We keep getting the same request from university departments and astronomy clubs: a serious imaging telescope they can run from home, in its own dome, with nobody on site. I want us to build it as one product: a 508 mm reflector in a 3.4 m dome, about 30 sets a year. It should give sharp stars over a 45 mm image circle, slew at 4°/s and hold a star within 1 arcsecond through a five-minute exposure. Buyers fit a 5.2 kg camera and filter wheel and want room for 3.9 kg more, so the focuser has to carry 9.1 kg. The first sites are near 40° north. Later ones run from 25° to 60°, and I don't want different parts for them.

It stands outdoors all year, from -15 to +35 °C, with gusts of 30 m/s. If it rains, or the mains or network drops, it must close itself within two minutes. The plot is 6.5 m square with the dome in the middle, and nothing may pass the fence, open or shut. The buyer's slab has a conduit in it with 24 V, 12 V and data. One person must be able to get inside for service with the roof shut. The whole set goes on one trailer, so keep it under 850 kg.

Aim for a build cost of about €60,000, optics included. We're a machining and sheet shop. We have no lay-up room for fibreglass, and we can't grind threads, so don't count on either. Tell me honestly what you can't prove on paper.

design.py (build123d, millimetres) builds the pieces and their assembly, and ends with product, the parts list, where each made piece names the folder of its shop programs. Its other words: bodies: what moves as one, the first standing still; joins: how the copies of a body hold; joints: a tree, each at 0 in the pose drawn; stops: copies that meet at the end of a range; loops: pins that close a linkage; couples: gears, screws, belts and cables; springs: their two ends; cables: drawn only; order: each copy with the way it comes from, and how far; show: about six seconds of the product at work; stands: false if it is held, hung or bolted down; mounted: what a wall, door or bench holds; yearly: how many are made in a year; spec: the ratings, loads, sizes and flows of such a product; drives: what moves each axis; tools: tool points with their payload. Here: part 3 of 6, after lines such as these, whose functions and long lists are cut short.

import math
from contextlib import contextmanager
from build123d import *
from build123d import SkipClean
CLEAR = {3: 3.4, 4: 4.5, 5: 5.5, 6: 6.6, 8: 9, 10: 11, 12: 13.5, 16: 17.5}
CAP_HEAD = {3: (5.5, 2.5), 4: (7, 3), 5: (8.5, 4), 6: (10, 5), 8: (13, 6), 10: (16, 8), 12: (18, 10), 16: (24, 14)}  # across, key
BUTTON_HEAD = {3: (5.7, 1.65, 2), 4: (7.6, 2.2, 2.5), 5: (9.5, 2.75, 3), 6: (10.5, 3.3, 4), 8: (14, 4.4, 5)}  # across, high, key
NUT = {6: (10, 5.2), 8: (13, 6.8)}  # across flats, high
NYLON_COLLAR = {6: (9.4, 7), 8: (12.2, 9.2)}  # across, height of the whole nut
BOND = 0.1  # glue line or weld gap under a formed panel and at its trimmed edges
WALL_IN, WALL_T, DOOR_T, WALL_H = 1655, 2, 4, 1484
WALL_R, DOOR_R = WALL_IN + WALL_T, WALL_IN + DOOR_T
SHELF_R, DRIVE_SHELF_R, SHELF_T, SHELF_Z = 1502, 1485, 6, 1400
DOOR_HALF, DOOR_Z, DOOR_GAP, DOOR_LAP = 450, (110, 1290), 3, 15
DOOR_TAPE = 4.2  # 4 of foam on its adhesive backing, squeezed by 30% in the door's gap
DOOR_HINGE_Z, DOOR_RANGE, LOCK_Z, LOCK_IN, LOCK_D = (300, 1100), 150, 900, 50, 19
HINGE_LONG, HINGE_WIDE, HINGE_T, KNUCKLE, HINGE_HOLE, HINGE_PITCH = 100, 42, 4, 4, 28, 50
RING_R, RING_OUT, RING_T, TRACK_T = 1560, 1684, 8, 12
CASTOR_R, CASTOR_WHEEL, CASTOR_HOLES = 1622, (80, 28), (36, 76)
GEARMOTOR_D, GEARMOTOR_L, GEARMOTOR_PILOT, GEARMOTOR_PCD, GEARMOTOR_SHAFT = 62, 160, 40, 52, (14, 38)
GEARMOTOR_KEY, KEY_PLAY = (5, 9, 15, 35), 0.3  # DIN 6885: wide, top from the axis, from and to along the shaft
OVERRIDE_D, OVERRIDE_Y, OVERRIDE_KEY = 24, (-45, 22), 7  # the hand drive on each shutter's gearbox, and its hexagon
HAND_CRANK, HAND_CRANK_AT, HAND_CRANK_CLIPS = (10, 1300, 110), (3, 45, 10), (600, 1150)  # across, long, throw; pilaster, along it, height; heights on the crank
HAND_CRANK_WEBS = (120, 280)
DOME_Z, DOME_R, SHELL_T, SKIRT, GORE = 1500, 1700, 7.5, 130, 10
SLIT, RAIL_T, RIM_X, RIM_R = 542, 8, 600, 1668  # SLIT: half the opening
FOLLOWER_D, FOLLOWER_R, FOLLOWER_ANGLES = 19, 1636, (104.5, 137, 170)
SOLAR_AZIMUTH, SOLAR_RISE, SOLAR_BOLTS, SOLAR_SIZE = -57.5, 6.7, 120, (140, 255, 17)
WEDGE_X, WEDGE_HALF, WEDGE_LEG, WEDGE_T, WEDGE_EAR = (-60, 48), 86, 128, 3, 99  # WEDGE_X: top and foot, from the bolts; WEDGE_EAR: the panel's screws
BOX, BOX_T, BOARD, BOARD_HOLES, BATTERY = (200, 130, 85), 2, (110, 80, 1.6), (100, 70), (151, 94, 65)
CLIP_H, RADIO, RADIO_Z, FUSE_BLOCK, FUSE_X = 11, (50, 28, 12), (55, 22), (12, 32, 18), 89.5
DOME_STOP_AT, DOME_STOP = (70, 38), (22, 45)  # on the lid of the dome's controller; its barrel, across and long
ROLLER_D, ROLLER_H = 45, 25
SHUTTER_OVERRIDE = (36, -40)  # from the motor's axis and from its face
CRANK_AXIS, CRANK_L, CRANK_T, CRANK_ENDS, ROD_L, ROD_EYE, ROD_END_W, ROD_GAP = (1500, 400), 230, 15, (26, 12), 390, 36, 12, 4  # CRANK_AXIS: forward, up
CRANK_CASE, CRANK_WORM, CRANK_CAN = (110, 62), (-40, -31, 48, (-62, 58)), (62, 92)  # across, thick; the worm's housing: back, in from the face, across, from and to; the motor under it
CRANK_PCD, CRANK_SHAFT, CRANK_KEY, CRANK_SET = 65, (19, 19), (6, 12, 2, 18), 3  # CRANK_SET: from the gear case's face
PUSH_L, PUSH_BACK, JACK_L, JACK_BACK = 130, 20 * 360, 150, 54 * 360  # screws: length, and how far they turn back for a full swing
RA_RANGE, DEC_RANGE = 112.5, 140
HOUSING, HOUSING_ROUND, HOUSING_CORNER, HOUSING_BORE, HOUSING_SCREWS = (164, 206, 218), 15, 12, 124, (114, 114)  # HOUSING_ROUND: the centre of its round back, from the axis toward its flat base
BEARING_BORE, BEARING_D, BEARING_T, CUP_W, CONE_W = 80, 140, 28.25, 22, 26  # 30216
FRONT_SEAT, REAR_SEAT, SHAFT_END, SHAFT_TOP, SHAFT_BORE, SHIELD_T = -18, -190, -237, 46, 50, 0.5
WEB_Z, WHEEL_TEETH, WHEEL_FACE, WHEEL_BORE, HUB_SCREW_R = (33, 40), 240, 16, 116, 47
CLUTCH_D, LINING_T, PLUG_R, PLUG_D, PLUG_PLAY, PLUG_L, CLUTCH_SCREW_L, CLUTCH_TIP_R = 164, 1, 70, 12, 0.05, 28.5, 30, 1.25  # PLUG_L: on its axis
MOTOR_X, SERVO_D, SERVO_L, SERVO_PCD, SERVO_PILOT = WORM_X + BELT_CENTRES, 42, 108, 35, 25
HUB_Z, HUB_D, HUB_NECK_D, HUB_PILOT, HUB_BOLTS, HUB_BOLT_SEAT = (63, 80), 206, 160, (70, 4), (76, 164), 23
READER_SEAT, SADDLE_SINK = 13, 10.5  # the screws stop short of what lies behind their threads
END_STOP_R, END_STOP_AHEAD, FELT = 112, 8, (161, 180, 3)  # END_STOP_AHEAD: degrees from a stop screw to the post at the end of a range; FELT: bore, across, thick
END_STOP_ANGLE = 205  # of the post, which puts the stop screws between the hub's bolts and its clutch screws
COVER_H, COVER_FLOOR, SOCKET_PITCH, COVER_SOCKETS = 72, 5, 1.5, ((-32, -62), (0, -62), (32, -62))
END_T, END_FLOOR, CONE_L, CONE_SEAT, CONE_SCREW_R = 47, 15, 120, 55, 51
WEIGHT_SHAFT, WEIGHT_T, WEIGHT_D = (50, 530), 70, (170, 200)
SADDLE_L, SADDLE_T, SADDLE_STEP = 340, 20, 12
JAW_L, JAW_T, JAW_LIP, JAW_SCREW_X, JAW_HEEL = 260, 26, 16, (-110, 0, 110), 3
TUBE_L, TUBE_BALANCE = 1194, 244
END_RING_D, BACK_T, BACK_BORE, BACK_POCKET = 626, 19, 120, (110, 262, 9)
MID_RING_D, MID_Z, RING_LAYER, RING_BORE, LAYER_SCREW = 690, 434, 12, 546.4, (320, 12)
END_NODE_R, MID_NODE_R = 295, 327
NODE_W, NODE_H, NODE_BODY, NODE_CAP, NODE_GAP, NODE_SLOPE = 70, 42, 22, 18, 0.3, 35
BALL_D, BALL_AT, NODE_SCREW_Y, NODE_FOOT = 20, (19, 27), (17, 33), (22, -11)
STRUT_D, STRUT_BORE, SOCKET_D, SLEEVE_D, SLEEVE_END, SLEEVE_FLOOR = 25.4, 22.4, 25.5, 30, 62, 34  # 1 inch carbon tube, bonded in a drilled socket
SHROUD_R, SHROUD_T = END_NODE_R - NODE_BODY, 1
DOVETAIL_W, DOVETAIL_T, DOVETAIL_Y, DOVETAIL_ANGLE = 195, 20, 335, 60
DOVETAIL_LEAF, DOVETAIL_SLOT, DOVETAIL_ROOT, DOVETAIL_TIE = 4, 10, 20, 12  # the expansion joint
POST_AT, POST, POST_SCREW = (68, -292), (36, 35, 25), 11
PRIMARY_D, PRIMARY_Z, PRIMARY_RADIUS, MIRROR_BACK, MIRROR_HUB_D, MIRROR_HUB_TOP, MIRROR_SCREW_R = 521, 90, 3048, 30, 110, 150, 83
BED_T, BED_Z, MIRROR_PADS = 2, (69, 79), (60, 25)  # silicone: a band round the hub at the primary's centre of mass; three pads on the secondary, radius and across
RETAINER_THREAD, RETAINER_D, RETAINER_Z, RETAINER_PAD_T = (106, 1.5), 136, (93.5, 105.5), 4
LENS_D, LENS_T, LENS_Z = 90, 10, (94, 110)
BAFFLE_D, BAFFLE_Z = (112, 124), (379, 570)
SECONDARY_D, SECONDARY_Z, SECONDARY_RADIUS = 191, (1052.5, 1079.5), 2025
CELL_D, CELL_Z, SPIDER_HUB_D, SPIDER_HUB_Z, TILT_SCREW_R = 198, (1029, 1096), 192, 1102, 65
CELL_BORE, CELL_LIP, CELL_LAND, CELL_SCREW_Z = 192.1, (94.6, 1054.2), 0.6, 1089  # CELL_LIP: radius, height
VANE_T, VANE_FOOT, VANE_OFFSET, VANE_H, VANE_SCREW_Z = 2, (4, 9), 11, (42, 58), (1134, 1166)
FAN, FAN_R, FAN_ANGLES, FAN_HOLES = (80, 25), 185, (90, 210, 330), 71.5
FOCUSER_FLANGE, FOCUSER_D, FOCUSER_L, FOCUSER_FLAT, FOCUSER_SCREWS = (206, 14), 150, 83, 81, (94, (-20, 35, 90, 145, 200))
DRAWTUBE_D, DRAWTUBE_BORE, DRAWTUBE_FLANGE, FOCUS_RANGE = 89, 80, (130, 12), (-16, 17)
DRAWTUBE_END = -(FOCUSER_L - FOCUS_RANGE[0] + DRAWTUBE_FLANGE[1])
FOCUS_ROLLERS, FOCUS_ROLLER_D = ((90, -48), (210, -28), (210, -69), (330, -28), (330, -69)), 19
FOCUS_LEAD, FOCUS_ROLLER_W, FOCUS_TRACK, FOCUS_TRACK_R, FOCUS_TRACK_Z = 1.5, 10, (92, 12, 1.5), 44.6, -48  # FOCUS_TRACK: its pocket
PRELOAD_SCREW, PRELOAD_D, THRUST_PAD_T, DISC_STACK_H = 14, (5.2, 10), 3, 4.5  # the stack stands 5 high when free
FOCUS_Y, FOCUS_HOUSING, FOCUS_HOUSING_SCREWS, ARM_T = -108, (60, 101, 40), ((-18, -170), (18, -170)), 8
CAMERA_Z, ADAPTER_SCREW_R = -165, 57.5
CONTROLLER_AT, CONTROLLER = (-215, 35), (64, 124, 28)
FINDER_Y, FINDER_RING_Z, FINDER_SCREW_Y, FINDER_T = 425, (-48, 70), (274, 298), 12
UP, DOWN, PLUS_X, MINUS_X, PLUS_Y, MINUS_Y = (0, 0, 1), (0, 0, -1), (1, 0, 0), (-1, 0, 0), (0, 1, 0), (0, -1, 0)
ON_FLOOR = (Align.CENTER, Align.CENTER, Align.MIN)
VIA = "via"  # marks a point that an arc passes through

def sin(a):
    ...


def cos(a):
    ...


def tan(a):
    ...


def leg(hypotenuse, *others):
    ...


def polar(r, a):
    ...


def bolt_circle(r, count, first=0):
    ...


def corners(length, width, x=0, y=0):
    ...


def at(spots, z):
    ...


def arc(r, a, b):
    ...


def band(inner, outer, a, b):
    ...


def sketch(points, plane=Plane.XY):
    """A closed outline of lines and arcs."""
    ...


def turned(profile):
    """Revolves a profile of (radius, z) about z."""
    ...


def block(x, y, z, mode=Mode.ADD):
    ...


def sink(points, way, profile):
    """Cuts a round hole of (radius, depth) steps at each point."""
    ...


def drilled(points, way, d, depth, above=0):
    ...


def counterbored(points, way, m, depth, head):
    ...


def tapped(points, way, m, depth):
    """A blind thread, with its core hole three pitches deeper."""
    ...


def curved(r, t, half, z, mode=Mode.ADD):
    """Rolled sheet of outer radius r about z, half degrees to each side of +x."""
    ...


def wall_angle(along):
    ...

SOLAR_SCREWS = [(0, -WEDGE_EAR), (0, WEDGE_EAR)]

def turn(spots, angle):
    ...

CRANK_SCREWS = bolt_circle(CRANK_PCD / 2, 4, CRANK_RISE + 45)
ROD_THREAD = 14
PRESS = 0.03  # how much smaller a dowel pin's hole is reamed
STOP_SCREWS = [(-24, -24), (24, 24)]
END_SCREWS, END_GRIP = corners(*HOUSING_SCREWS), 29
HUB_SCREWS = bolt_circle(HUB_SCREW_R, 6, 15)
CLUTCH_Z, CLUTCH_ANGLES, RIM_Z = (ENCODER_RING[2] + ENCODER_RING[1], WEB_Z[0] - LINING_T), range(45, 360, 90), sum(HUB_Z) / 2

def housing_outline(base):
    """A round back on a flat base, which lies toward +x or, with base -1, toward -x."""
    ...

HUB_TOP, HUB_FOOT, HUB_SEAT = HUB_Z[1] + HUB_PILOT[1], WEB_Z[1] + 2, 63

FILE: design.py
HUB_PROFILE = [(WHEEL_BORE / 2 + 0.5, HUB_FOOT), (HUB_NECK_D / 2 - 0.5, HUB_FOOT), (HUB_NECK_D / 2, HUB_FOOT + 0.5), (HUB_NECK_D / 2, HUB_Z[0]), (HUB_D / 2 - 1, HUB_Z[0]), (HUB_D / 2, HUB_Z[0] + 1),
               (HUB_D / 2, HUB_Z[1] - 1), (HUB_D / 2 - 1, HUB_Z[1]), (HUB_PILOT[0] / 2, HUB_Z[1]), (HUB_PILOT[0] / 2, HUB_TOP - 0.5), (HUB_PILOT[0] / 2 - 0.5, HUB_TOP), (SHAFT_BORE / 2, HUB_TOP),
               (SHAFT_BORE / 2, SHAFT_TOP), (WHEEL_BORE / 2, SHAFT_TOP), (WHEEL_BORE / 2, HUB_FOOT + 0.5)]


def stop_angles(limit):
    """The two screws in the hub's rim whose heads meet the post on the lid, 1.3 degrees past the ends of a range and before the two gear cases can meet."""
    return [END_STOP_ANGLE - side * (limit + END_STOP_AHEAD) for side in (-1, 1)]


def make_axis_hub():
    with BuildPart() as part:
        turned(HUB_PROFILE)
        counterbored(at(HUB_SCREWS, HUB_Z[1]), DOWN, 8, HUB_Z[1] - SHAFT_TOP, HUB_Z[1] - HUB_SEAT)
        drilled(at(corners(*HUB_BOLTS), HUB_Z[0]), UP, 10, HUB_Z[1] - HUB_Z[0])
        for a in CLUTCH_ANGLES:
            drilled([(*polar(PLUG_R, a), HUB_FOOT)], UP, PLUG_D, HUB_Z[1] - HUB_FOOT)
            tapped([(*polar(HUB_D / 2, a), RIM_Z)], (*polar(-1, a), 0), 10, HUB_D / 2 - PLUG_R + PLUG_D / 2 + 0.5)
        for a in stop_angles(RA_RANGE) + stop_angles(DEC_RANGE):
            tapped([(*polar(HUB_D / 2, a), RIM_Z)], (*polar(-1, a), 0), 8, 15)
    return part.part


def make_rear_cover():
    """Holds the servo board. z = 0 is its outer face."""
    with BuildPart() as part:
        extrude(housing_outline(1), COVER_H, dir=UP)
        for z, spots, spare in ((COVER_FLOOR + 5, HOUSING_SCREWS, 22), (COVER_FLOOR, BOARD_HOLES, 12)):  # the second leaves a ledge under each corner of the board
            with BuildSketch(Plane.XY.offset(z)) as room:
                Rectangle(HOUSING[0] - 24, spots[1] - spare)
                Rectangle(spots[0] - spare, HOUSING[1] - 46)
                fillet(room.vertices(), 9)
            extrude(amount=COVER_H, mode=Mode.SUBTRACT)
        tapped(at(corners(*BOARD_HOLES), COVER_FLOOR + 5), DOWN, 3, 6)
        counterbored(at(END_SCREWS, 0), UP, 8, COVER_H, COVER_H - END_GRIP)
        drilled(at(COVER_SOCKETS, 0), UP, 16, COVER_FLOOR)
    return part.part


CONE_SCREWS = bolt_circle(CONE_SCREW_R, 4, 45)


def make_end_plate():
    with BuildPart() as part:
        extrude(housing_outline(-1), END_T, dir=UP)
        sink([(0, 0, 0)], UP, [(35.55, 0), (35.05, 0.5), (35.05, END_FLOOR), (HOUSING_BORE / 2, END_FLOOR), (HOUSING_BORE / 2, END_T)])
        counterbored(at(END_SCREWS, 0), UP, 8, END_T, END_T - END_GRIP)
        counterbored(at(CONE_SCREWS, END_FLOOR), DOWN, 8, END_FLOOR, 8.5)
    return part.part


CONE_FLOOR = -45
CONE_PROFILE = [(WEIGHT_SHAFT[0] / 2 + 1.05, -CONE_L), (58, -CONE_L), (60, -CONE_L + 2), (73, -35), (73, 0), (35, 0), (35, 3.5), (34.5, 4), (30, 4), (30, CONE_FLOOR), (CLEAR[16] / 2, CONE_FLOOR),
                (CLEAR[16] / 2, CONE_SEAT - CONE_L), (WEIGHT_SHAFT[0] / 2 + 0.05, CONE_SEAT - CONE_L), (WEIGHT_SHAFT[0] / 2 + 0.05, 1 - CONE_L)]


def make_weight_cone():
    with BuildPart() as part:
        turned(CONE_PROFILE)
        tapped(at(CONE_SCREWS, 0), DOWN, 8, 22)
        drilled([(0, 0, -18)], MINUS_Y, 16.5, 75)
    return part.part


def make_weight_shaft():
    with BuildPart() as part:
        d, length = WEIGHT_SHAFT
        Cylinder(d / 2, length, align=ON_FLOOR)
        tapped([(0, 0, length)], DOWN, 16, 34)
        tapped([(0, 0, 0)], UP, 12, 26)
    return part.part


def weight_profile(d):
    bore = WEIGHT_SHAFT[0] / 2 + 0.2
    return [(bore + 1, 0), (d / 2 - 4, 0), (d / 2, 4), (d / 2, WEIGHT_T - 4), (d / 2 - 4, WEIGHT_T), (bore + 1, WEIGHT_T), (bore, WEIGHT_T - 1), (bore, 1)]


def weight(d):
    turned(weight_profile(d))
    core = d / 2 - WEIGHT_SHAFT[0] / 2 - 22
    sink([(d / 2, 0, WEIGHT_T / 2)], MINUS_X, [(9, 0), (9, core), (5, core + 4 / tan(59)), (5, d / 2 - 20)])


def make_small_weight():
    with BuildPart() as part:
        weight(WEIGHT_D[0])
    return part.part


def make_large_weight():
    with BuildPart() as part:
        weight(WEIGHT_D[1])
    return part.part


WEIGHT_STOP_PROFILE = [(CLEAR[12] / 2, 0), (37.5, 0), (39.5, 2), (39.5, 11), (38.5, 12), (CLEAR[12] / 2, 12)]


def make_weight_stop():
    with BuildPart() as part:
        turned(WEIGHT_STOP_PROFILE)
    return part.part

def make_saddle():
    """One millimetre narrow on the -y side, above a heel: the jaw there rocks on the heel and squeezes the dovetail.
    The middle ring passes over the step at its front, so the tube slides back 48, and 34 balance it without a camera."""
    with BuildPart() as part:
        half = DOVETAIL_W / 2
        block((-SADDLE_L / 2, SADDLE_L / 2), (1 - half, half), (0, SADDLE_T))
        block((-SADDLE_L / 2, SADDLE_L / 2), (-half, 0), (0, JAW_HEEL))
        r = HUB_PILOT[0] / 2 + 0.05
        sink([(0, 0, 0)], UP, [(r + 0.5, 0), (r, 0.5), (r, HUB_PILOT[1] + 0.5), (SHAFT_BORE / 2, HUB_PILOT[1] + 0.5), (SHAFT_BORE / 2, SADDLE_T)])
        block((-SADDLE_L / 2, 0), (-12, 12), (SADDLE_T - SADDLE_STEP, SADDLE_T), Mode.SUBTRACT)  # cable way
        block((JAW_L / 2, SADDLE_L / 2), (-half, half), (SADDLE_T - SADDLE_STEP, SADDLE_T), Mode.SUBTRACT)
        counterbored(at(corners(*HUB_BOLTS), SADDLE_T), DOWN, 10, SADDLE_T, SADDLE_SINK)
        tapped([(x, half, SADDLE_T / 2) for x in JAW_SCREW_X], MINUS_Y, 8, 18)
        tapped([(x, 1 - half, SADDLE_T / 2) for x in JAW_SCREW_X], PLUS_Y, 8, 18)
    return part.part


def make_jaw():
    with BuildPart() as part:
        tip, top = -JAW_LIP / tan(DOVETAIL_ANGLE), SADDLE_T + JAW_LIP
        extrude(sketch([(0, 0), (JAW_T, 0), (JAW_T, top + 2), (tip, top + 2), (tip, top), (0, SADDLE_T)], Plane.YZ), JAW_L / 2, both=True)
        drilled([(x, 0, SADDLE_T / 2) for x in JAW_SCREW_X], PLUS_Y, CLEAR[8], JAW_T)
    return part.part


# ---------------------------------------------------------------- Optical tube
END_ANGLES, MID_ANGLES = (0, 90, 180, 270), (45, 135, 225, 315)
POST_SPOTS = [(side * POST_AT[0], POST_AT[1]) for side in (-1, 1)]
POST_Z = (BACK_T, MID_Z - RING_LAYER - POST[2])
FOCUSER_SPOTS = [polar(FOCUSER_SCREWS[0], a) for a in FOCUSER_SCREWS[1]]
MIRROR_SCREWS = bolt_circle(MIRROR_SCREW_R, 6)
CONTROLLER_SCREWS = [(CONTROLLER_AT[0], CONTROLLER_AT[1] + side * (CONTROLLER[1] / 2 + 7)) for side in (-1, 1)]
NODE_GRIP = 5.5  # ring left under a node screw's head
FAN_LEAD = (-170, 110)


def node_feet(r, angles):
    return [spot for a in angles for spot in turn([(r + NODE_FOOT[1], side * NODE_FOOT[0]) for side in (-1, 1)], a)]


def fan_screws(a):
    return turn(corners(FAN_HOLES, FAN_HOLES, FAN_R), a)


def make_back_plate():
    with BuildPart() as part:
        Cylinder(END_RING_D / 2, BACK_T, align=ON_FLOOR)
        inner, outer, deep = BACK_POCKET
        with BuildSketch(Plane.XY.offset(BACK_T)):
            Circle(outer)
            Circle(inner, mode=Mode.SUBTRACT)
        extrude(amount=-deep, mode=Mode.SUBTRACT)
        drilled([(0, 0, 0)], UP, BACK_BORE, BACK_T)
        with BuildSketch():
            with PolarLocations(FAN_R, len(FAN_ANGLES), FAN_ANGLES[0]):
                for x, length in ((-28, 46), (-14, 70), (0, 76), (14, 70), (28, 46)):
                    with Locations((x, 0)):
                        SlotOverall(length, 10, rotation=90)
        extrude(amount=BACK_T, mode=Mode.SUBTRACT)
        counterbored(at(node_feet(END_NODE_R, END_ANGLES), 0), UP, 6, BACK_T, BACK_T - NODE_GRIP)
        counterbored(at(POST_SPOTS, 0), UP, 8, BACK_T, 9)
        counterbored(at(MIRROR_SCREWS, 0), UP, 6, BACK_T, 8)
        drilled(at(FOCUSER_SPOTS, 0), UP, 6, BACK_T)
        drilled([(0, y, 0) for y in FINDER_SCREW_Y], UP, 5, BACK_T)
        drilled(at([s for a in FAN_ANGLES for s in fan_screws(a)] + CONTROLLER_SCREWS + list(FOCUS_HOUSING_SCREWS), 0), UP, 4, BACK_T)
        drilled([(*FAN_LEAD, 0)], UP, 12.5, BACK_T)
    return part.part


def layer_screws(side):
    return [polar(LAYER_SCREW[0], a + side * LAYER_SCREW[1]) for a in MID_ANGLES]


def make_middle_ring():
    """One of two layers, which lie back to back at z = 0."""
    with BuildPart() as part:
        Cylinder(MID_RING_D / 2, RING_LAYER, align=ON_FLOOR)
        drilled([(0, 0, 0)], UP, RING_BORE, RING_LAYER)
        counterbored(at(node_feet(MID_NODE_R, MID_ANGLES), 0), UP, 6, RING_LAYER, RING_LAYER - NODE_GRIP)
        drilled(at(layer_screws(1), 0), UP, 6, RING_LAYER)
        drilled(at(layer_screws(-1), 0), UP, CLEAR[6], RING_LAYER)
        drilled(at(POST_SPOTS, 0), UP, CLEAR[8], RING_LAYER)
    return part.part


def make_front_ring():
    with BuildPart() as part:
        Cylinder(END_RING_D / 2, RING_LAYER, align=ON_FLOOR)
        drilled([(0, 0, 0)], UP, RING_BORE, RING_LAYER)
        counterbored(at(node_feet(END_NODE_R, END_ANGLES), RING_LAYER), DOWN, 6, RING_LAYER, RING_LAYER - NODE_GRIP)
    return part.part


def node_half(side, thick):
    """Half a node, with a conical seat for each of two strut balls. y points away from the ring, z out of the tube."""
    reach = BALL_AT[0] * sin(NODE_SLOPE) + BALL_AT[1] * cos(NODE_SLOPE) + 5.5
    half = [(NODE_W / 2, 0), (NODE_W / 2, (reach - NODE_W / 2 * sin(NODE_SLOPE)) / cos(NODE_SLOPE)), ((reach - NODE_H * cos(NODE_SLOPE)) / sin(NODE_SLOPE), NODE_H)]
    extrude(sketch(half + [(-x, y) for x, y in half[::-1]], Plane.XY.offset(side * NODE_GAP)), side * (thick - NODE_GAP))
    apex, ledge = BALL_D / 2 / sin(45), 4.5
    sink([(k * BALL_AT[0], BALL_AT[1], 0) for k in (-1, 1)], (0, 0, side), [(BALL_D / 2 + 2, 0), (BALL_D / 2 + 2, ledge), (apex - ledge, ledge), (2.1, apex - 2.1), (2.1, apex + 0.5), (0, apex + 0.5 + 2.1 / tan(59))])


def make_node():
    with BuildPart() as part:
        node_half(-1, NODE_BODY)
        drilled([(0, y, 0) for y in NODE_SCREW_Y], DOWN, 5, NODE_BODY)
        tapped([(side * NODE_FOOT[0], 0, NODE_FOOT[1]) for side in (-1, 1)], PLUS_Y, 6, 12)
    return part.part


def make_node_cap():
    with BuildPart() as part:
        node_half(1, NODE_CAP)
        counterbored([(0, y, NODE_CAP) for y in NODE_SCREW_Y], DOWN, 5, NODE_CAP, 5.5)
    return part.part


NECK_R = 5.5
STRUT_END_PROFILE = [(0, -BALL_D / 2), (BALL_D / 2, 0, VIA), (NECK_R, leg(BALL_D / 2, NECK_R)), (NECK_R, 16), (SLEEVE_D / 2, 27), (SLEEVE_D / 2, SLEEVE_END), (SOCKET_D / 2 + 0.5, SLEEVE_END),
                     (SOCKET_D / 2, SLEEVE_END - 0.5), (SOCKET_D / 2, SLEEVE_FLOOR), (0, SLEEVE_FLOOR)]


def make_strut_end():
    with BuildPart() as part:
        turned(STRUT_END_PROFILE)
    return part.part


SHROUD_SCREW_Z = BACK_T + NODE_SCREW_Y[0]


def make_shroud():
    """Its seam lies over the dovetail."""
    with BuildPart() as part:
        extrude(sketch(band(SHROUD_R - SHROUD_T, SHROUD_R, -84.97, 274.97), Plane.XY.offset(BACK_T)), MID_Z - BACK_T)
        for a in END_ANGLES:
            drilled([(*polar(SHROUD_R, a), SHROUD_SCREW_Z)], (*polar(-1, a), 0), CLEAR[5], 3, above=1)
    return part.part


DOVETAIL_SCREWS = [(x + side * POST_SCREW, z + POST[2] / 2) for x, _ in POST_SPOTS for side in (-1, 1) for z in POST_Z]
DOVETAIL_L = MID_Z - RING_LAYER


def make_dovetail():
    """z = 0 lies on the saddle; y runs along the tube. The front end stands free of the saddle on two leaves, so that the plate can grow without straining the truss."""
    with BuildPart() as part:
        half, flank = DOVETAIL_W / 2, JAW_LIP + 0.5
        side = [(half - 1 / tan(DOVETAIL_ANGLE), 0), (half - 1 / tan(DOVETAIL_ANGLE), 1), (half - flank / tan(DOVETAIL_ANGLE), flank), (half - flank / tan(DOVETAIL_ANGLE) - 1, flank), (half - flank / tan(DOVETAIL_ANGLE) - 1, DOVETAIL_T)]
        extrude(sketch(side + [(-x, z) for x, z in side[::-1]], Plane.XZ), -DOVETAIL_L)
        narrow, front = side[-1][0], DOVETAIL_L - POST[2] - DOVETAIL_SLOT / 2
        rear = front - DOVETAIL_SLOT - DOVETAIL_LEAF
        with BuildSketch():
            with Locations((0, front)):
                SlotOverall(2 * (narrow - DOVETAIL_TIE), DOVETAIL_SLOT)
            with Locations((-half, rear), (half, rear)):
                SlotOverall(2 * (half - DOVETAIL_ROOT), DOVETAIL_SLOT)
            with Locations((-narrow - 10, rear), (narrow + 10, rear)):
                Rectangle(20, DOVETAIL_L - rear, align=(Align.CENTER, Align.MIN))
        extrude(amount=DOVETAIL_T, mode=Mode.SUBTRACT)
        block((-half, half), (rear, DOVETAIL_L), (0, 1), Mode.SUBTRACT)
        counterbored(at(DOVETAIL_SCREWS, 0), UP, 6, DOVETAIL_T, 7)
    return part.part


def make_dovetail_post():
    with BuildPart() as part:
        foot = DOVETAIL_T - DOVETAIL_Y - POST_AT[1]
        block((-POST[0] / 2, POST[0] / 2), (foot, foot + POST[1]), (0, POST[2]))
        drilled([(0, 0, 0)], UP, 8, POST[2])
        tapped([(side * POST_SCREW, foot, POST[2] / 2) for side in (-1, 1)], PLUS_Y, 6, 14)
    return part.part


BAFFLE_SCREW_Z, PRIMARY_BORE = MIRROR_HUB_TOP - 12, MIRROR_HUB_D + 2 * BED_T
HUB_RELIEF_D, HUB_RELIEF_W, HUB_NOSE_R = RETAINER_THREAD[0] - 2.2, 3.15, 51
HUB_THREAD_R, HUB_THREAD_Z = RETAINER_THREAD[0] / 2, (RETAINER_Z[0] + HUB_RELIEF_W, RETAINER_Z[1] + 2)
MIRROR_HUB_PROFILE = [(46, BACK_T - 5), (BACK_BORE / 2 - 0.5, BACK_T - 5), (BACK_BORE / 2 - 0.03, BACK_T - 4.5), (BACK_BORE / 2 - 0.03, BACK_T), (92, BACK_T), (92, MIRROR_BACK), (MIRROR_HUB_D / 2, MIRROR_BACK),
                      (MIRROR_HUB_D / 2, RETAINER_Z[0]), (HUB_THREAD_R, RETAINER_Z[0]), (HUB_THREAD_R, HUB_THREAD_Z[1] - 1), (HUB_THREAD_R - 1, HUB_THREAD_Z[1]), (HUB_NOSE_R, HUB_THREAD_Z[1]),
                      (HUB_NOSE_R, MIRROR_HUB_TOP - 1), (HUB_NOSE_R - 1, MIRROR_HUB_TOP), (LENS_D / 2 + 0.55, MIRROR_HUB_TOP), (LENS_D / 2 + 0.05, MIRROR_HUB_TOP - 0.5), (LENS_D / 2 + 0.05, LENS_Z[0]),
                      (42, LENS_Z[0]), (42, LENS_Z[0] - 6), (46, LENS_Z[0] - 6)]


def make_mirror_hub():
    with BuildPart() as part:
        turned(MIRROR_HUB_PROFILE)
        add(make_ring(HUB_RELIEF_D, MIRROR_HUB_D, HUB_RELIEF_W).moved(Pos(0, 0, RETAINER_Z[0])), mode=Mode.SUBTRACT)  # the thread's relief
        drilled(at(MIRROR_SCREWS, BACK_T), UP, 6, MIRROR_BACK - BACK_T)
        for a in FAN_ANGLES:
            drilled([(0, 0, BAFFLE_SCREW_Z)], (*polar(1, a), 0), 5, MIRROR_HUB_D / 2)
    return part.part


RETAINER_PROFILE = [(HUB_THREAD_R, RETAINER_Z[0]), (RETAINER_D / 2, RETAINER_Z[0]), (RETAINER_D / 2, RETAINER_Z[1] - 1), (RETAINER_D / 2 - 1, RETAINER_Z[1]), (HUB_THREAD_R, RETAINER_Z[1])]


def make_mirror_retainer():
    """Screwed down to the hub's shoulder with a pin spanner, it holds the primary on the flange through a foam pad.."""
    with BuildPart() as part:
        turned(RETAINER_PROFILE)
        drilled(at(bolt_circle(RETAINER_D / 2 - 7, 2), RETAINER_Z[1]), DOWN, 4.5, RETAINER_Z[1] - RETAINER_Z[0])
    return part.part


def make_retainer_pad():
    """Silicone sponge, squeezed by 30% to about twice the mirror's weight.."""
    with BuildPart() as part:
        Cylinder(RETAINER_D / 2, RETAINER_PAD_T, align=ON_FLOOR)
        Cylinder(PRIMARY_BORE / 2, RETAINER_PAD_T, align=ON_FLOOR, mode=Mode.SUBTRACT)
    return part.part


LENS_SPACER_PROFILE = [(42, LENS_Z[0] + LENS_T), (LENS_D / 2 - 0.05, LENS_Z[0] + LENS_T), (LENS_D / 2 - 0.05, LENS_Z[1]), (42, LENS_Z[1])]


def make_lens_spacer():
    with BuildPart() as part:
        turned(LENS_SPACER_PROFILE)
    return part.part


def light_stops(r, heights):
    return [point for z in heights for point in ((r, z + 2), (r - 4, z + 2), (r - 4, z), (r, z))]


def make_lower_baffle():
    """Its spigot holds the lenses down."""
    with BuildPart() as part:
        r, spigot, foot, top = BAFFLE_D[0] / 2, LENS_D / 2 - 0.15, LENS_Z[1] + LENS_T, BAFFLE_Z[0]
        turned([(41.5, foot), (spigot, foot), (spigot, MIRROR_HUB_TOP + 1), (r, MIRROR_HUB_TOP + 1), (r, top), (r - 2, top), *light_stops(r - 2, range(top - 20, 190, -50)), (r - 2, MIRROR_HUB_TOP + 5), (41.5, MIRROR_HUB_TOP + 5)])
    return part.part


def make_upper_baffle():
    with BuildPart() as part:
        r, socket, (foot, top) = BAFFLE_D[1] / 2, BAFFLE_D[0] / 2 + 0.2, BAFFLE_Z
        turned([(socket, foot - 14), (r, foot - 14), (r, top), (r - 2, top), *light_stops(r - 2, range(top - 70, foot + 20, -50)), (r - 2, foot + 3), (socket - 2, foot + 3), (socket - 2, foot), (socket, foot)])
    return part.part


TILT_SCREWS = bolt_circle(TILT_SCREW_R, 3, 30)
PULL_SCREWS = bolt_circle(TILT_SCREW_R, 3, 45)
CELL_FLOOR, CELL_R = SECONDARY_Z[1] + BED_T, CELL_BORE / 2 - 0.05
CELL_PROFILE = [(10, CELL_FLOOR), (CELL_R - 0.5, CELL_FLOOR), (CELL_R, CELL_FLOOR + 0.5), (CELL_R, CELL_Z[1]), (10, CELL_Z[1])]
SECONDARY_BAFFLE_PROFILE = [(CELL_D / 2 - CELL_LAND, CELL_Z[0]), (CELL_D / 2, CELL_Z[0]), (CELL_D / 2, CELL_Z[1] - 0.5), (CELL_D / 2 - 0.5, CELL_Z[1]), (CELL_BORE / 2 + 0.5, CELL_Z[1]), (CELL_BORE / 2, CELL_Z[1] - 0.5),
                            (CELL_BORE / 2, CELL_LIP[1]), CELL_LIP, (CELL_LIP[0], CELL_LIP[1] - 1)]
SPIDER_TOP, SPIDER_FLOOR = TUBE_L - RING_LAYER, SPIDER_HUB_Z + 10
SPIDER_HUB_PROFILE = [(10, SPIDER_HUB_Z), (SPIDER_HUB_D / 2 - 1, SPIDER_HUB_Z), (SPIDER_HUB_D / 2, SPIDER_HUB_Z + 1), (SPIDER_HUB_D / 2, SPIDER_TOP), (SPIDER_HUB_D / 2 - 8, SPIDER_TOP), (SPIDER_HUB_D / 2 - 8, SPIDER_FLOOR), (10, SPIDER_FLOOR)]


def make_secondary_cell():
    """The mirror hangs from it on three pads of silicone."""
    with BuildPart() as part:
        turned(CELL_PROFILE)
        drilled(at(PULL_SCREWS, CELL_Z[1]), DOWN, 6, CELL_Z[1] - CELL_FLOOR)
        for a in FAN_ANGLES:
            tapped([(*polar(CELL_R, a), CELL_SCREW_Z)], (*polar(-1, a), 0), 4, 11)
    return part.part


def make_secondary_baffle():
    """It flares outside the cone from the whole aperture. Its lip stands 0.5 under the mirror's rim, and catches the mirror if the pads let go."""
    with BuildPart() as part:
        turned(SECONDARY_BAFFLE_PROFILE)
        for a in FAN_ANGLES:
            drilled([(*polar(CELL_D / 2, a), CELL_SCREW_Z)], (*polar(-1, a), 0), CLEAR[4], 4)
    return part.part


def make_spider_hub():
    """Three screws pull the cell and three push it: they set the mirror's tilt and spacing."""
    with BuildPart() as part:
        turned(SPIDER_HUB_PROFILE)
        drilled(at(TILT_SCREWS, SPIDER_HUB_Z), UP, 6, SPIDER_FLOOR - SPIDER_HUB_Z)
        drilled(at(PULL_SCREWS, SPIDER_HUB_Z), UP, CLEAR[6], SPIDER_FLOOR - SPIDER_HUB_Z)
        for a in END_ANGLES:
            drilled([(0, 0, z) for z in VANE_SCREW_Z], (*polar(1, a), 0), 5, SPIDER_HUB_D / 2)
    return part.part


def make_vane():
    """A tapered web with a foot at each end."""
    with BuildPart() as part:
        (foot, toe), inner, outer, top = VANE_FOOT, SPIDER_HUB_D / 2, SHROUD_R, SPIDER_TOP - 1
        low, high = top - VANE_H[1], top - VANE_H[0]
        side = [(inner, top), (inner, low), (inner + 11, low), (outer - 11, high), (outer, high), (outer, top)]
        extrude(sketch(side, Plane.XZ.offset(toe)), toe + VANE_OFFSET + VANE_T / 2, dir=PLUS_Y)
        block((inner + foot, outer - foot), (-toe, VANE_OFFSET - VANE_T / 2), (low, top), Mode.SUBTRACT)
        drilled([(inner, 0, z) for z in VANE_SCREW_Z], PLUS_X, CLEAR[5], foot)
        drilled([(outer, 0, SPIDER_TOP - y) for y in NODE_SCREW_Y], MINUS_X, CLEAR[5], foot)
    return part.part


FOCUS_ROLLER_R = FOCUS_TRACK_R + FOCUS_ROLLER_D / 2
FOCUSER_PROFILE = [(DRAWTUBE_D / 2 + 2, -FOCUSER_L), (FOCUSER_D / 2 - 2, -FOCUSER_L), (FOCUSER_D / 2, 2 - FOCUSER_L), (FOCUSER_D / 2, -FOCUSER_FLANGE[1]), (FOCUSER_FLANGE[0] / 2, -FOCUSER_FLANGE[1]), (FOCUSER_FLANGE[0] / 2, 0),
                   (BACK_BORE / 2 - 0.03, 0), (BACK_BORE / 2 - 0.03, 3.5), (BACK_BORE / 2 - 0.5, 4), (DRAWTUBE_D / 2 + 1, 4), (DRAWTUBE_D / 2 + 1, 1 - FOCUSER_L)]
ROLLER_WINDOW, PRELOAD_THREAD = (27, FOCUS_ROLLER_W + 0.4), 13.5


def make_focuser_body():
    """Two set screws press the first roller's pin inward through disc springs, with 900 N that keep all five seated under 9.1 kg."""
    with BuildPart() as part:
        turned(FOCUSER_PROFILE)
        block((-FOCUSER_D, FOCUSER_D), (-FOCUSER_D, -FOCUSER_FLAT), (-FOCUSER_FLANGE[1], 0), Mode.SUBTRACT)
        counterbored(at(FOCUSER_SPOTS, -FOCUSER_FLANGE[1]), UP, 6, FOCUSER_FLANGE[1], 6.5)
        for k, (a, z) in enumerate(FOCUS_ROLLERS):
            with BuildSketch(Plane((0, 0, z), UP, (*polar(1, a), 0))):
                SlotOverall(*ROLLER_WINDOW)
            extrude(amount=FOCUSER_D / 2, mode=Mode.SUBTRACT)
            drilled([(*polar(FOCUS_ROLLER_R, a), z)], (*polar(1, a + 90), 0), 6 - PRESS if k else CLEAR[6], FOCUSER_D / 2, above=FOCUSER_D / 2)
        a, z = FOCUS_ROLLERS[0]
        tapped(at(turn([(FOCUSER_D / 2, side * PRELOAD_SCREW) for side in (-1, 1)], a), z), (*polar(-1, a), 0), 12, PRELOAD_THREAD)
    return part.part


ARM_SCREWS = [polar(ADAPTER_SCREW_R, 270 + a) for a in (-18, 18)]
NUT_SCREWS = [(side * 13, FOCUS_Y) for side in (-1, 1)]
DRAWTUBE_STOP = DRAWTUBE_END + DRAWTUBE_FLANGE[1]
DRAWTUBE_PROFILE = [(DRAWTUBE_BORE / 2 + 0.5, DRAWTUBE_END), (DRAWTUBE_FLANGE[0] / 2, DRAWTUBE_END), (DRAWTUBE_FLANGE[0] / 2, DRAWTUBE_STOP), (DRAWTUBE_D / 2, DRAWTUBE_STOP), (DRAWTUBE_D / 2, -1), (DRAWTUBE_D / 2 - 1, 0),
                    (DRAWTUBE_BORE / 2, 0), (DRAWTUBE_BORE / 2, DRAWTUBE_END + 0.5)]
ADAPTER_SCREWS = bolt_circle(ADAPTER_SCREW_R, 4, 45)
ADAPTER_PROFILE = [(35, CAMERA_Z), (DRAWTUBE_FLANGE[0] / 2, CAMERA_Z), (DRAWTUBE_FLANGE[0] / 2, CAMERA_Z + 8), (50, CAMERA_Z + 8), (50, DRAWTUBE_END), (DRAWTUBE_BORE / 2 - 0.03, DRAWTUBE_END),
                   (DRAWTUBE_BORE / 2 - 0.03, DRAWTUBE_END + 19), (DRAWTUBE_BORE / 2 - 1, DRAWTUBE_END + 20), (35, DRAWTUBE_END + 20)]


def track_plane(a):
    return Plane((*polar(FOCUS_TRACK_R - FOCUS_TRACK[2], a), FOCUS_TRACK_Z), UP, (*polar(1, a), 0))


def make_focus_track():
    """Hard strip, bonded into a pocket of the drawtube: the rollers press it with 650 MPa at most.."""
    with BuildPart() as part:
        long, wide, t = FOCUS_TRACK
        with BuildSketch():
            SlotOverall(long - 2 * BOND, wide - 2 * BOND)
        extrude(amount=t)
    return part.part


def make_drawtube():
    with BuildPart() as part:
        turned(DRAWTUBE_PROFILE)
        for a in FAN_ANGLES:
            with BuildSketch(track_plane(a)):
                SlotOverall(*FOCUS_TRACK[:2])
            extrude(amount=FOCUS_TRACK[2], mode=Mode.SUBTRACT)
        drilled(at(ARM_SCREWS, DRAWTUBE_END), UP, 4, DRAWTUBE_FLANGE[1])
        for a in FAN_ANGLES:
            drilled([(0, 0, DRAWTUBE_END + 6)], (*polar(1, a), 0), 6, DRAWTUBE_FLANGE[0] / 2)
    return part.part


def make_camera_adapter():
    with BuildPart() as part:
        turned(ADAPTER_PROFILE)
        drilled(at(ADAPTER_SCREWS, CAMERA_Z), UP, CLEAR[4], 8)
    return part.part


def make_focus_arm():
    with BuildPart() as part:
        extrude(sketch(arc(51, 300, 240) + [(-26, -64), (-20, FOCUS_Y - 13), (20, FOCUS_Y - 13), (26, -64)]), ARM_T)
        drilled(at(ARM_SCREWS + NUT_SCREWS, 0), UP, CLEAR[4], ARM_T)
        drilled([(0, FOCUS_Y, 0)], UP, 14, ARM_T)
    return part.part


FOCUS_MOTOR_SCREWS = [(side * 14, FOCUS_Y) for side in (-1, 1)]


def make_focus_housing():
    with BuildPart() as part:
        wide, long, deep = FOCUS_HOUSING
        with BuildSketch():
            with Locations((0, -FOCUSER_FLAT - 1 - long / 2)):
                RectangleRounded(wide, long, 12)
        extrude(amount=-deep)
        with BuildSketch():
            with Locations((0, FOCUS_Y - 14)):
                RectangleRounded(wide - 10, 72, 9)
        extrude(amount=4 - deep, mode=Mode.SUBTRACT)
        counterbored(at(FOCUS_HOUSING_SCREWS, -deep), UP, 4, deep, 8)
        drilled(at(FOCUS_MOTOR_SCREWS, -deep), UP, CLEAR[3], 4)
        drilled([(0, FOCUS_Y, -deep)], UP, 10, 4)
        block((-5, 5), (FOCUS_Y, -FOCUSER_FLAT), (-deep, 0), Mode.SUBTRACT)  # the lead screw goes in here
        drilled([(0, FOCUS_Y - 36, -deep)], UP, 8.5, 4)
    return part.part


FINDER_FOOT = FINDER_Y - 38


def make_finder_stalk():
    """x runs along the tube."""
    with BuildPart() as part:
        (a, b), root, under = FINDER_RING_Z, FINDER_SCREW_Y[0] - 10, FINDER_FOOT - 14
        extrude(sketch([(-22, root), (0, root), (0, END_RING_D / 2 + 12), (22, under), (b + 10, under), (b + 10, FINDER_FOOT), (a - 10, FINDER_FOOT), (a - 10, under), (-22, under)]), FINDER_T / 2, both=True)
        drilled([(0, y, 0) for y in FINDER_SCREW_Y], MINUS_X, CLEAR[5], 22)
        drilled([(x, FINDER_FOOT, 0) for x in FINDER_RING_Z], MINUS_Y, CLEAR[5], 14)
    return part.part


def make_finder_ring():
    with BuildPart() as part:
        extrude(sketch([(10, FINDER_FOOT - FINDER_Y), *arc(32, -50, 230), (-10, FINDER_FOOT - FINDER_Y)]), FINDER_T / 2, both=True)
        drilled([(0, 0, FINDER_T / 2)], DOWN, 48, FINDER_T)
        drilled([(0, 0, 0)], MINUS_Y, 5, FINDER_Y - FINDER_FOOT)
        for a in FAN_ANGLES:
            drilled([(0, 0, 0)], (*polar(1, a), 0), 4, 32)
    return part.part


# ---------------------------------------------------------------- Bought parts
def revolved(profile):
    with BuildPart() as part:
        turned(profile)
    return part.part


def make_ring(bore, d, length):
    return revolved([(bore / 2, 0), (d / 2, 0), (d / 2, length), (bore / 2, length)])


def make_disc(d, t):
    return revolved([(0, 0), (d / 2, 0), (d / 2, t), (0, t)])


def make_bearing_ring(bore, d, width):
    low, high = bore / 2, d / 2
    return revolved([(low + 0.3, 0), (high - 0.3, 0), (high, 0.3), (high, width - 0.3), (high - 0.3, width), (low + 0.3, width), (low, width - 0.3), (low, 0.3)])


def make_pin(d, length):
    return revolved([(0, 0), (d / 2 - 0.3, 0), (d / 2, 0.6), (d / 2, length), (0, length)])


def hexagon(across, z, depth, mode=Mode.ADD):
    extrude(sketch(bolt_circle(across / 2 / cos(30), 6), Plane.XY.offset(z)), depth, mode=mode)


def shank(m, length):
    return [(0, -length), (m / 2 - 0.4, -length), (m / 2, 0.4 - length), (m / 2, 0)]


def make_cap_screw(m, length):
    d, key = CAP_HEAD[m]
    with BuildPart() as part:
        turned([(0, -length), (m / 2, -length), (m / 2, 0), (d / 2, 0), (d / 2, m), (0, m)])
        hexagon(key, m, -0.55 * m, Mode.SUBTRACT)
    return part.part


def make_button_screw(m, length):
    d, high, key = BUTTON_HEAD[m]
    with BuildPart() as part:
        turned([(0, -length), (m / 2, -length), (m / 2, 0), (d / 2, 0), (d / 2 - 0.5, 0.45 * high), (0.62 * key, high), (0, high)])
        hexagon(key, high, -0.6 * high, Mode.SUBTRACT)
    return part.part


def make_set_screw(m, length):
    with BuildPart() as part:
        turned(shank(m, length) + [(0, 0)])
        hexagon(m / 2, 0, -m / 2, Mode.SUBTRACT)
    return part.part


def make_clutch_screw():
    with BuildPart() as part:
        turned([(0, -CLUTCH_SCREW_L), (CLUTCH_TIP_R, -CLUTCH_SCREW_L), (5, 5 - CLUTCH_TIP_R - CLUTCH_SCREW_L), (5, 0), (0, 0)])
        hexagon(5, 0, -5, Mode.SUBTRACT)
    return part.part


PLUNGER_L, PLUNGER_BALL, BACK_STOP_L = 34, 1.5, 35  # the ball is pressed half-way in


def make_plunger():
    with BuildPart() as part:
        turned([(0, -PLUNGER_L - PLUNGER_BALL), (1.5, -PLUNGER_L - PLUNGER_BALL + 0.4, VIA), (2.6, -PLUNGER_L), *shank(10, PLUNGER_L)[1:], (0, 0)])
        hexagon(5, 0, -4, Mode.SUBTRACT)
    return part.part


def make_shoulder_screw():
    """ISO 7379: 8 mm shoulder, M6 x 11 thread."""
    with BuildPart() as part:
        turned([(0, -ROLLER_H - 11), (3, -ROLLER_H - 11), (3, -ROLLER_H), (3.98, -ROLLER_H), (3.98, 0), (6.5, 0), (6.5, 5.5), (0, 5.5)])
        hexagon(4, 5.5, -3, Mode.SUBTRACT)
    return part.part


def make_nut(m):
    with BuildPart() as part:
        hexagon(NUT[m][0], 0, NUT[m][1])
        drilled([(0, 0, 0)], UP, m, NUT[m][1])
    return part.part


def make_nyloc_nut(m):
    d, high = NYLON_COLLAR[m]
    with BuildPart() as part:
        hexagon(NUT[m][0], 0, NUT[m][1])
        Cylinder(d / 2, high, align=ON_FLOOR)
        drilled([(0, 0, 0)], UP, m, high)
    return part.part


def make_knob(d, m, length):
    with BuildPart() as part:
        turned(shank(m, length) + [(0.22 * d, 0), (0.22 * d, 0.14 * d), (d / 2, 0.2 * d), (d / 2, 0.36 * d), (0.42 * d, 0.42 * d), (0, 0.42 * d)])
        drilled(at(bolt_circle(0.58 * d, 7), 0.1 * d), UP, 0.3 * d, d)
    return part.part


def make_jack_screw():
    with BuildPart() as part:
        turned(shank(16, JACK_L) + [(0, 0)])
        hexagon(24, 0, 10)
    return part.part


def make_thumb_screw():
    return revolved(shank(4, 22) + [(6, 0), (6, 5), (0, 5)])


def make_socket():
    """Keyed circular socket with its plug on; M16 x 1.5 into the panel."""
    return revolved([(0, -12), (8, -12), (8, 0), (9.5, 0), (9.5, 14), (7.5, 14), (7.5, 28), (5, 32), (0, 32)])


def make_grommet(hole, bore, wall, lip):
    r = hole / 2
    return revolved([(bore / 2, -wall - lip), (r, -wall - lip), (r + 0.8, -wall), (r, -wall), (r, 0), (r + 2, 0), (r + 2, lip), (bore / 2, lip)])


def make_tapping_screw(d):
    r, length = d / 2, 9.5
    return revolved([(0, -length), (r, -length), (r, 0), (1.9 * r, 0), (1.9 * r, 0.74 * d), (0, 0.74 * d)])


def hinge_leaf(knuckles, moving):
    with BuildPart() as part:
        block((-HINGE_LONG / 2, HINGE_LONG / 2), (KNUCKLE + 0.5, HINGE_WIDE), (-KNUCKLE, HINGE_T - KNUCKLE))
        for a, b in knuckles:
            block((a, b), (0.5, KNUCKLE + 1), (0.1 - KNUCKLE, HINGE_T - KNUCKLE))
            with Locations(((a + b) / 2, 0, 0)):
                Cylinder(KNUCKLE - 0.05, b - a, rotation=(0, 90, 0))
        Cylinder(2.05 if moving else 2, HINGE_LONG, rotation=(0, 90, 0), mode=Mode.SUBTRACT if moving else Mode.ADD)
        drilled([(k * HINGE_PITCH / 2, HINGE_HOLE, 0) for k in (-1, 1)], DOWN, CLEAR[6], KNUCKLE)
    return part.part


def make_fixed_leaf():
    return hinge_leaf(((-HINGE_LONG / 2, -18), (18, HINGE_LONG / 2)), False)


def make_moving_leaf():
    return hinge_leaf(((-17.9, 17.9),), True)


def make_sill_seal():
    """Along the sill and the head of the doorway."""
    with BuildPart() as part:
        curved(DOOR_R, DOOR_T, wall_angle(DOOR_HALF), (0, DOOR_TAPE))
    return part.part


def make_jamb_seal():
    """Butts against the other two."""
    with BuildPart() as part:
        curved(DOOR_R, DOOR_T, wall_angle(DOOR_TAPE / 2), (DOOR_Z[0] + DOOR_TAPE, DOOR_Z[1] - DOOR_TAPE))
    return part.part


LOCK_CAM = -DOOR_T - WALL_T - 1.5


def make_lock_barrel():
    return revolved([(5, LOCK_CAM), (14, LOCK_CAM), (14, -DOOR_T - 0.1), (LOCK_D / 2, -DOOR_T - 0.1), (LOCK_D / 2, 3), (5, 3)])


def make_thin_nut(m, across):
    with BuildPart() as part:
        hexagon(across, 0, 3)
        drilled([(0, 0, 0)], UP, m, 3)
    return part.part


def make_lock_cam():
    with BuildPart() as part:
        turned([(0, LOCK_CAM - 3), (4.95, LOCK_CAM - 3), (4.95, 3.1), (8, 3.1), (8, 7), (0, 7)])
        block((-7, 7), (-LOCK_IN - 5, 7), (LOCK_CAM - 3, LOCK_CAM - 0.1))
        block((-2, 2), (-8, 8), (7, 22))
    return part.part


CASTOR_AXLE = DOME_Z - RING_T - CASTOR_WHEEL[0] / 2 - SHELF_Z


def make_castor_fork():
    with BuildPart() as part:
        inside = CASTOR_WHEEL[1] / 2 + 0.2
        Box(56, 100, 3, align=ON_FLOOR)
        for x in (inside, -inside - 3):
            extrude(sketch([(-26, 3), (26, 3), (11, CASTOR_AXLE + 4), (0, CASTOR_AXLE + 12, VIA), (-11, CASTOR_AXLE + 4)], Plane.YZ.offset(x)), 3)
        with Locations((0, 0, CASTOR_AXLE)):
            Cylinder(6, 2 * inside + 10, rotation=(0, 90, 0))
        drilled(at(corners(*CASTOR_HOLES), 0), UP, CLEAR[6], 3)
    return part.part


def make_castor_wheel():
    r, half = CASTOR_WHEEL[0] / 2, CASTOR_WHEEL[1] / 2
    return revolved([(6.05, -half), (r - 2, -half), (r, 2 - half), (r, half - 2), (r - 2, half), (6.05, half)])


def make_follower_stud():
    """z = 0 bears on the cheek; it ends inside the rail, and takes a key at either end."""
    with BuildPart() as part:
        turned(shank(8, RAIL_T + 1) + [(7, 0), (7, 0.9), (5, 0.9), (5, RAIL_T + 0.1), (7, RAIL_T + 0.1), (7, RAIL_T + 1), (0, RAIL_T + 1)])
        hexagon(4, RAIL_T + 1, -3, Mode.SUBTRACT)
        hexagon(4, -RAIL_T - 1, 4, Mode.SUBTRACT)
    return part.part


def make_follower_roller():
    return revolved([(5.03, 1), (FOLLOWER_D / 2, 1), (FOLLOWER_D / 2, RAIL_T), (5.03, RAIL_T)])


def motor_case(d, length, pilot, shaft, pcd, m):
    """The face is at z = 0 and the shaft points along +z: gearbox, motor, then encoder."""
    with BuildPart() as part:
        r, bore = d / 2, shaft / 2 + 0.05
        turned([(0, -length), (r - 3, -length), (r - 3, -0.82 * length), (r - 1, -0.82 * length), (r - 1, -0.36 * length), (r, -0.36 * length), (r, 0), (pilot / 2, 0), (pilot / 2, 2), (bore, 2),
                (bore, -4), (bore + 2, -4), (bore + 2, -10.2), (0, -10.2)])
        drilled(at(bolt_circle(pcd / 2, 4, 45), 0), DOWN, m, max(2 * m, 10))
    return part.part

def motor_shaft(d, length, key=None):
    """With its key on +x, or else a flat on -x."""
    with BuildPart() as part:
        turned([(0, -10.1), (d / 2 + 1.9, -10.1), (d / 2 + 1.9, -4.1), (d / 2, -4.1), (d / 2, length - 0.5), (d / 2 - 0.5, length), (0, length)])
        if key:
            wide, top, start, end = key
            with BuildSketch(Plane((0, 0, (start + end) / 2), UP, PLUS_X)):
                SlotOverall(end - start, wide - 0.03)
            extrude(amount=top)
        else:
            block((-d, 1 - d / 2), (-d, d), (10, length), Mode.SUBTRACT)
    return part.part


def make_gearmotor():
    return motor_case(GEARMOTOR_D, GEARMOTOR_L, GEARMOTOR_PILOT, GEARMOTOR_SHAFT[0], GEARMOTOR_PCD, 5)


def override_socket(place):
    """A boss along z with a hexagon socket for the hand crank."""
    with BuildSketch(place) as boss:
        Circle(OVERRIDE_D / 2)
    extrude(boss.sketch, OVERRIDE_Y[1] - OVERRIDE_Y[0])
    sink([place.origin], place.z_dir, [(9, 0), (4.2, 5)])
    extrude(sketch(bolt_circle(OVERRIDE_KEY / 2 / cos(30), 6), place), 18, mode=Mode.SUBTRACT)


def make_shutter_motor():
    """A self-locking worm holds the gearbox's ring. A hand crank in its socket turns the output, brake or no brake; its inside is undrawn."""
    with BuildPart() as part:
        add(make_gearmotor())
        override_socket(Plane((SHUTTER_OVERRIDE[0], OVERRIDE_Y[0], SHUTTER_OVERRIDE[1]), PLUS_X, PLUS_Y))
    return part.part


def make_hand_crank():
    """It stands on its grip, and reaches the upper shutter's motor from the floor."""
    with BuildPart() as part:
        d, long, throw = HAND_CRANK
        low, high = HAND_CRANK_WEBS
        for x, start, end in ((0, 0, low), (throw, low, high), (0, high, long - 20)):
            with BuildSketch(Plane.XY.offset(start)):
                with Locations((x, 0)):
                    Circle(d / 2)
            extrude(amount=end - start)
        with BuildSketch(*[Plane.XY.offset(z) for z in HAND_CRANK_WEBS]):
            with Locations((throw / 2, 0)):
                SlotCenterToCenter(throw, d + 2)
        extrude(amount=d / 2, both=True)
        hexagon(OVERRIDE_KEY - 0.1, long - 20, 20)
    return part.part


def make_tool_clip():
    """A springy C on a foot; the rod lies along x."""
    with BuildPart() as part:
        r, t = HAND_CRANK[0] / 2 - 0.15, 1.2
        Box(24, 24, t, align=ON_FLOOR)
        Box(12, t, CLIP_H - r - t / 2, align=ON_FLOOR)
        with BuildSketch(Plane((0, 0, CLIP_H), UP, PLUS_X)):
            add(sketch(band(r, r + t, 50, 310)))
        extrude(amount=6, both=True)
    return part.part


def make_dome_stop_button():
    d, long = DOME_STOP
    return revolved([(0, -long), (d / 2 - 1, -long), (d / 2 - 1, -14), (d / 2, -14), (d / 2, 0), (15, 0), (15, 14), (20, 14), (20, 22), (15, 27), (0, 27)])


def make_gearmotor_shaft():
    return motor_shaft(*GEARMOTOR_SHAFT, GEARMOTOR_KEY)


def make_crank_gearbox():
    """The face is at z = 0 and the shaft points along +z; x points out of the slit and y up. It holds the worm stages and the two end switches, undrawn."""
    with BuildPart() as part:
        (d, t), (back, middle, across, (low, high)), bore = CRANK_CASE, CRANK_WORM, CRANK_SHAFT[0] / 2 + 0.05
        r = d / 2
        turned([(0, -t), (r - 10, -t), (r - 3, 7 - t), (r - 3, -20), (r, -20), (r, -12), (r - 16, -12), (r - 22, -4), (20, -4), (20, 0), (bore, 0), (bore, -4), (bore + 2, -4), (bore + 2, -10.2), (0, -10.2)])
        with Locations(*at(bolt_circle(r - 8, 6), -12)):  # the cover's screws
            Cylinder(4.5, 5, align=ON_FLOOR)
        for size, start, end in ((across, low, high - 8), (across - 14, high - 8, high), (CRANK_CAN[0], low, low + 10)):
            with BuildSketch(Plane((back, start, middle), PLUS_X, PLUS_Y)):
                Circle(size / 2)
            extrude(amount=end - start)
        block((-8, 30), (r - 15, r + 12), (14 - t, -22))  # the end switches' hood
        override_socket(Plane((back - across, high - 26, middle), UP, PLUS_X))
        drilled(at(CRANK_SCREWS, -t), UP, 6, 12)
    return part.part


def make_crank_motor():
    """It hangs under the gearbox: flange, can, then brake and encoder."""
    r, long = CRANK_CAN[0] / 2, CRANK_CAN[1]
    return revolved([(0, -long), (r - 16, -long), (r - 14, 10 - long), (r - 6, 10 - long), (r - 2, 15 - long), (r - 2, -6), (r, -6), (r, 0), (0, 0)])


def make_crank_motor_shaft():
    return motor_shaft(*CRANK_SHAFT, CRANK_KEY)


def make_servo():
    return motor_case(SERVO_D, SERVO_L, SERVO_PILOT - 0.1, 8, SERVO_PCD, 4)


def make_servo_shaft():
    return motor_shaft(8, 36)


def make_rod_end():
    with BuildPart() as part:
        turned([(leg(8, 4.5), -4.5), (11, -4.5), (11, 4.5), (leg(8, 4.5), 4.5), (8, 0, VIA)])
        with Locations(((ROD_EYE + 14) / 2, 0, 0)):
            Cylinder(6.25, ROD_EYE - 14, rotation=(0, 90, 0))
        block((9, 15), (-4, 4), (-4, 4))
        drilled([(ROD_EYE, 0, 0)], MINUS_X, 8, ROD_THREAD + 2)
    return part.part


def make_rod_ball():
    r, half = 7.95, ROD_END_W / 2
    return revolved([(4.01, -half), (leg(r, half), -half), (r, 0, VIA), (leg(r, half), half), (4.01, half)])


def make_solar_frame():
    """z = 0 lies on the bracket, with its screws at x = 0."""
    with BuildPart() as part:
        wide, long, t = SOLAR_SIZE
        x = (SOLAR_MIDDLE - wide / 2, SOLAR_MIDDLE + wide / 2)
        block(x, (-long / 2, long / 2), (0, t))
        block((x[0] + 9, x[1] - 9), (9 - long / 2, long / 2 - 9), (t - 4, t), Mode.SUBTRACT)
        for cx, cy in SOLAR_CORNERS:
            block((cx - 9, cx + 9), (cy - 9, cy + 9), (0, t), Mode.SUBTRACT)
        drilled(at(SOLAR_SCREWS, 0), UP, 4, 10)
    return part.part


SOLAR_MIDDLE = (SOLAR_SIZE[0] - WEDGE_LEG) / 2
SOLAR_CORNERS = corners(SOLAR_SIZE[0] - 10, SOLAR_SIZE[1] - 10, SOLAR_MIDDLE)


def make_solar_cells():
    with BuildPart() as part:
        with Locations((SOLAR_MIDDLE, 0, SOLAR_SIZE[2] - 4)):
            Box(SOLAR_SIZE[0] - 21, SOLAR_SIZE[1] - 21, 3, align=ON_FLOOR)
        for cx, cy in SOLAR_CORNERS:
            block((cx - 10.5, cx + 10.5), (cy - 10.5, cy + 10.5), (0, SOLAR_SIZE[2]), Mode.SUBTRACT)
    return part.part


def make_solar_corner():
    with BuildPart() as part:
        block((-9, 9), (-9, 9), (-1.5, SOLAR_SIZE[2] + 2))
    return part.part


def make_rain_sensor():
    with BuildPart() as part:
        block((-30, 62), (-WEDGE_EAR - 9, WEDGE_EAR + 9), (0, 11))
        block((-20, 50), (-50, 50), (11, 30))
        drilled(at(SOLAR_SCREWS, 0), UP, 4, 10)
    return part.part


def make_battery():
    with BuildPart() as part:
        Box(*BATTERY, align=ON_FLOOR)
        for y in (-20, 20):
            block((BATTERY[0] / 2, BATTERY[0] / 2 + 6), (y - 3, y + 3), (50, 51))
    return part.part


def make_case(size):
    with BuildPart() as part:
        Box(*size, align=ON_FLOOR)
    return part.part


def make_cable_clip():
    """The cable runs along x."""
    with BuildPart() as part:
        Box(20, 20, 2, align=ON_FLOOR)
        Box(10, 9, CLIP_H + 4, align=ON_FLOOR)
        drilled([(-5, 0, CLIP_H - BOND)], PLUS_X, 4.6, 10)
        block((-5, 5), (-1.2, 1.2), (CLIP_H, CLIP_H + 4), Mode.SUBTRACT)
    return part.part


def make_stop_button():
    with BuildPart() as part:
        Box(68, 68, 52, align=ON_FLOOR)
        turned([(0, 52), (14, 52), (14, 68), (20, 68), (20, 76), (15, 81), (0, 81)])
        counterbored(at(STOP_SCREWS, 52), DOWN, 4, 52, 46)
    return part.part


def make_bearing_cup():
    """z = 0 bears on the housing's shoulder."""
    return revolved([(58.3, 0), (BEARING_D / 2 - 1.5, 0), (BEARING_D / 2, 1.5), (BEARING_D / 2, CUP_W), (58.3 + CUP_W * tan(16), CUP_W)])


def make_bearing_cone():
    """Inner ring, with rollers and cage as one envelope."""
    low, bore = BEARING_T - CONE_W, BEARING_BORE / 2
    return revolved([(bore, low), (58.26 + low * tan(16), low), (58.26 + CUP_W * tan(16), CUP_W), (52, BEARING_T - 3), (52, BEARING_T), (bore + 2, BEARING_T), (bore, BEARING_T - 2)])


def make_grease_shield():
    """Clamped on the cone; its lip runs on the cup."""
    bore, lip, top = BEARING_BORE / 2 + 0.05, BEARING_D / 2 - 2, BEARING_T + SHIELD_T
    return revolved([(bore, BEARING_T), (54, BEARING_T), (lip - SHIELD_T, CUP_W + 2.5), (lip - SHIELD_T, CUP_W + 0.06), (lip, CUP_W + 0.06), (lip, CUP_W + 3), (54, top), (bore, top)])


def make_shaft_nut():
    with BuildPart() as part:
        turned([(BEARING_BORE / 2, 0), (47.5, 0), (52.5, 3), (52.5, 16), (BEARING_BORE / 2, 16)])
        with PolarLocations(52.5, 4):
            Box(7, 8, 40, mode=Mode.SUBTRACT)
    return part.part
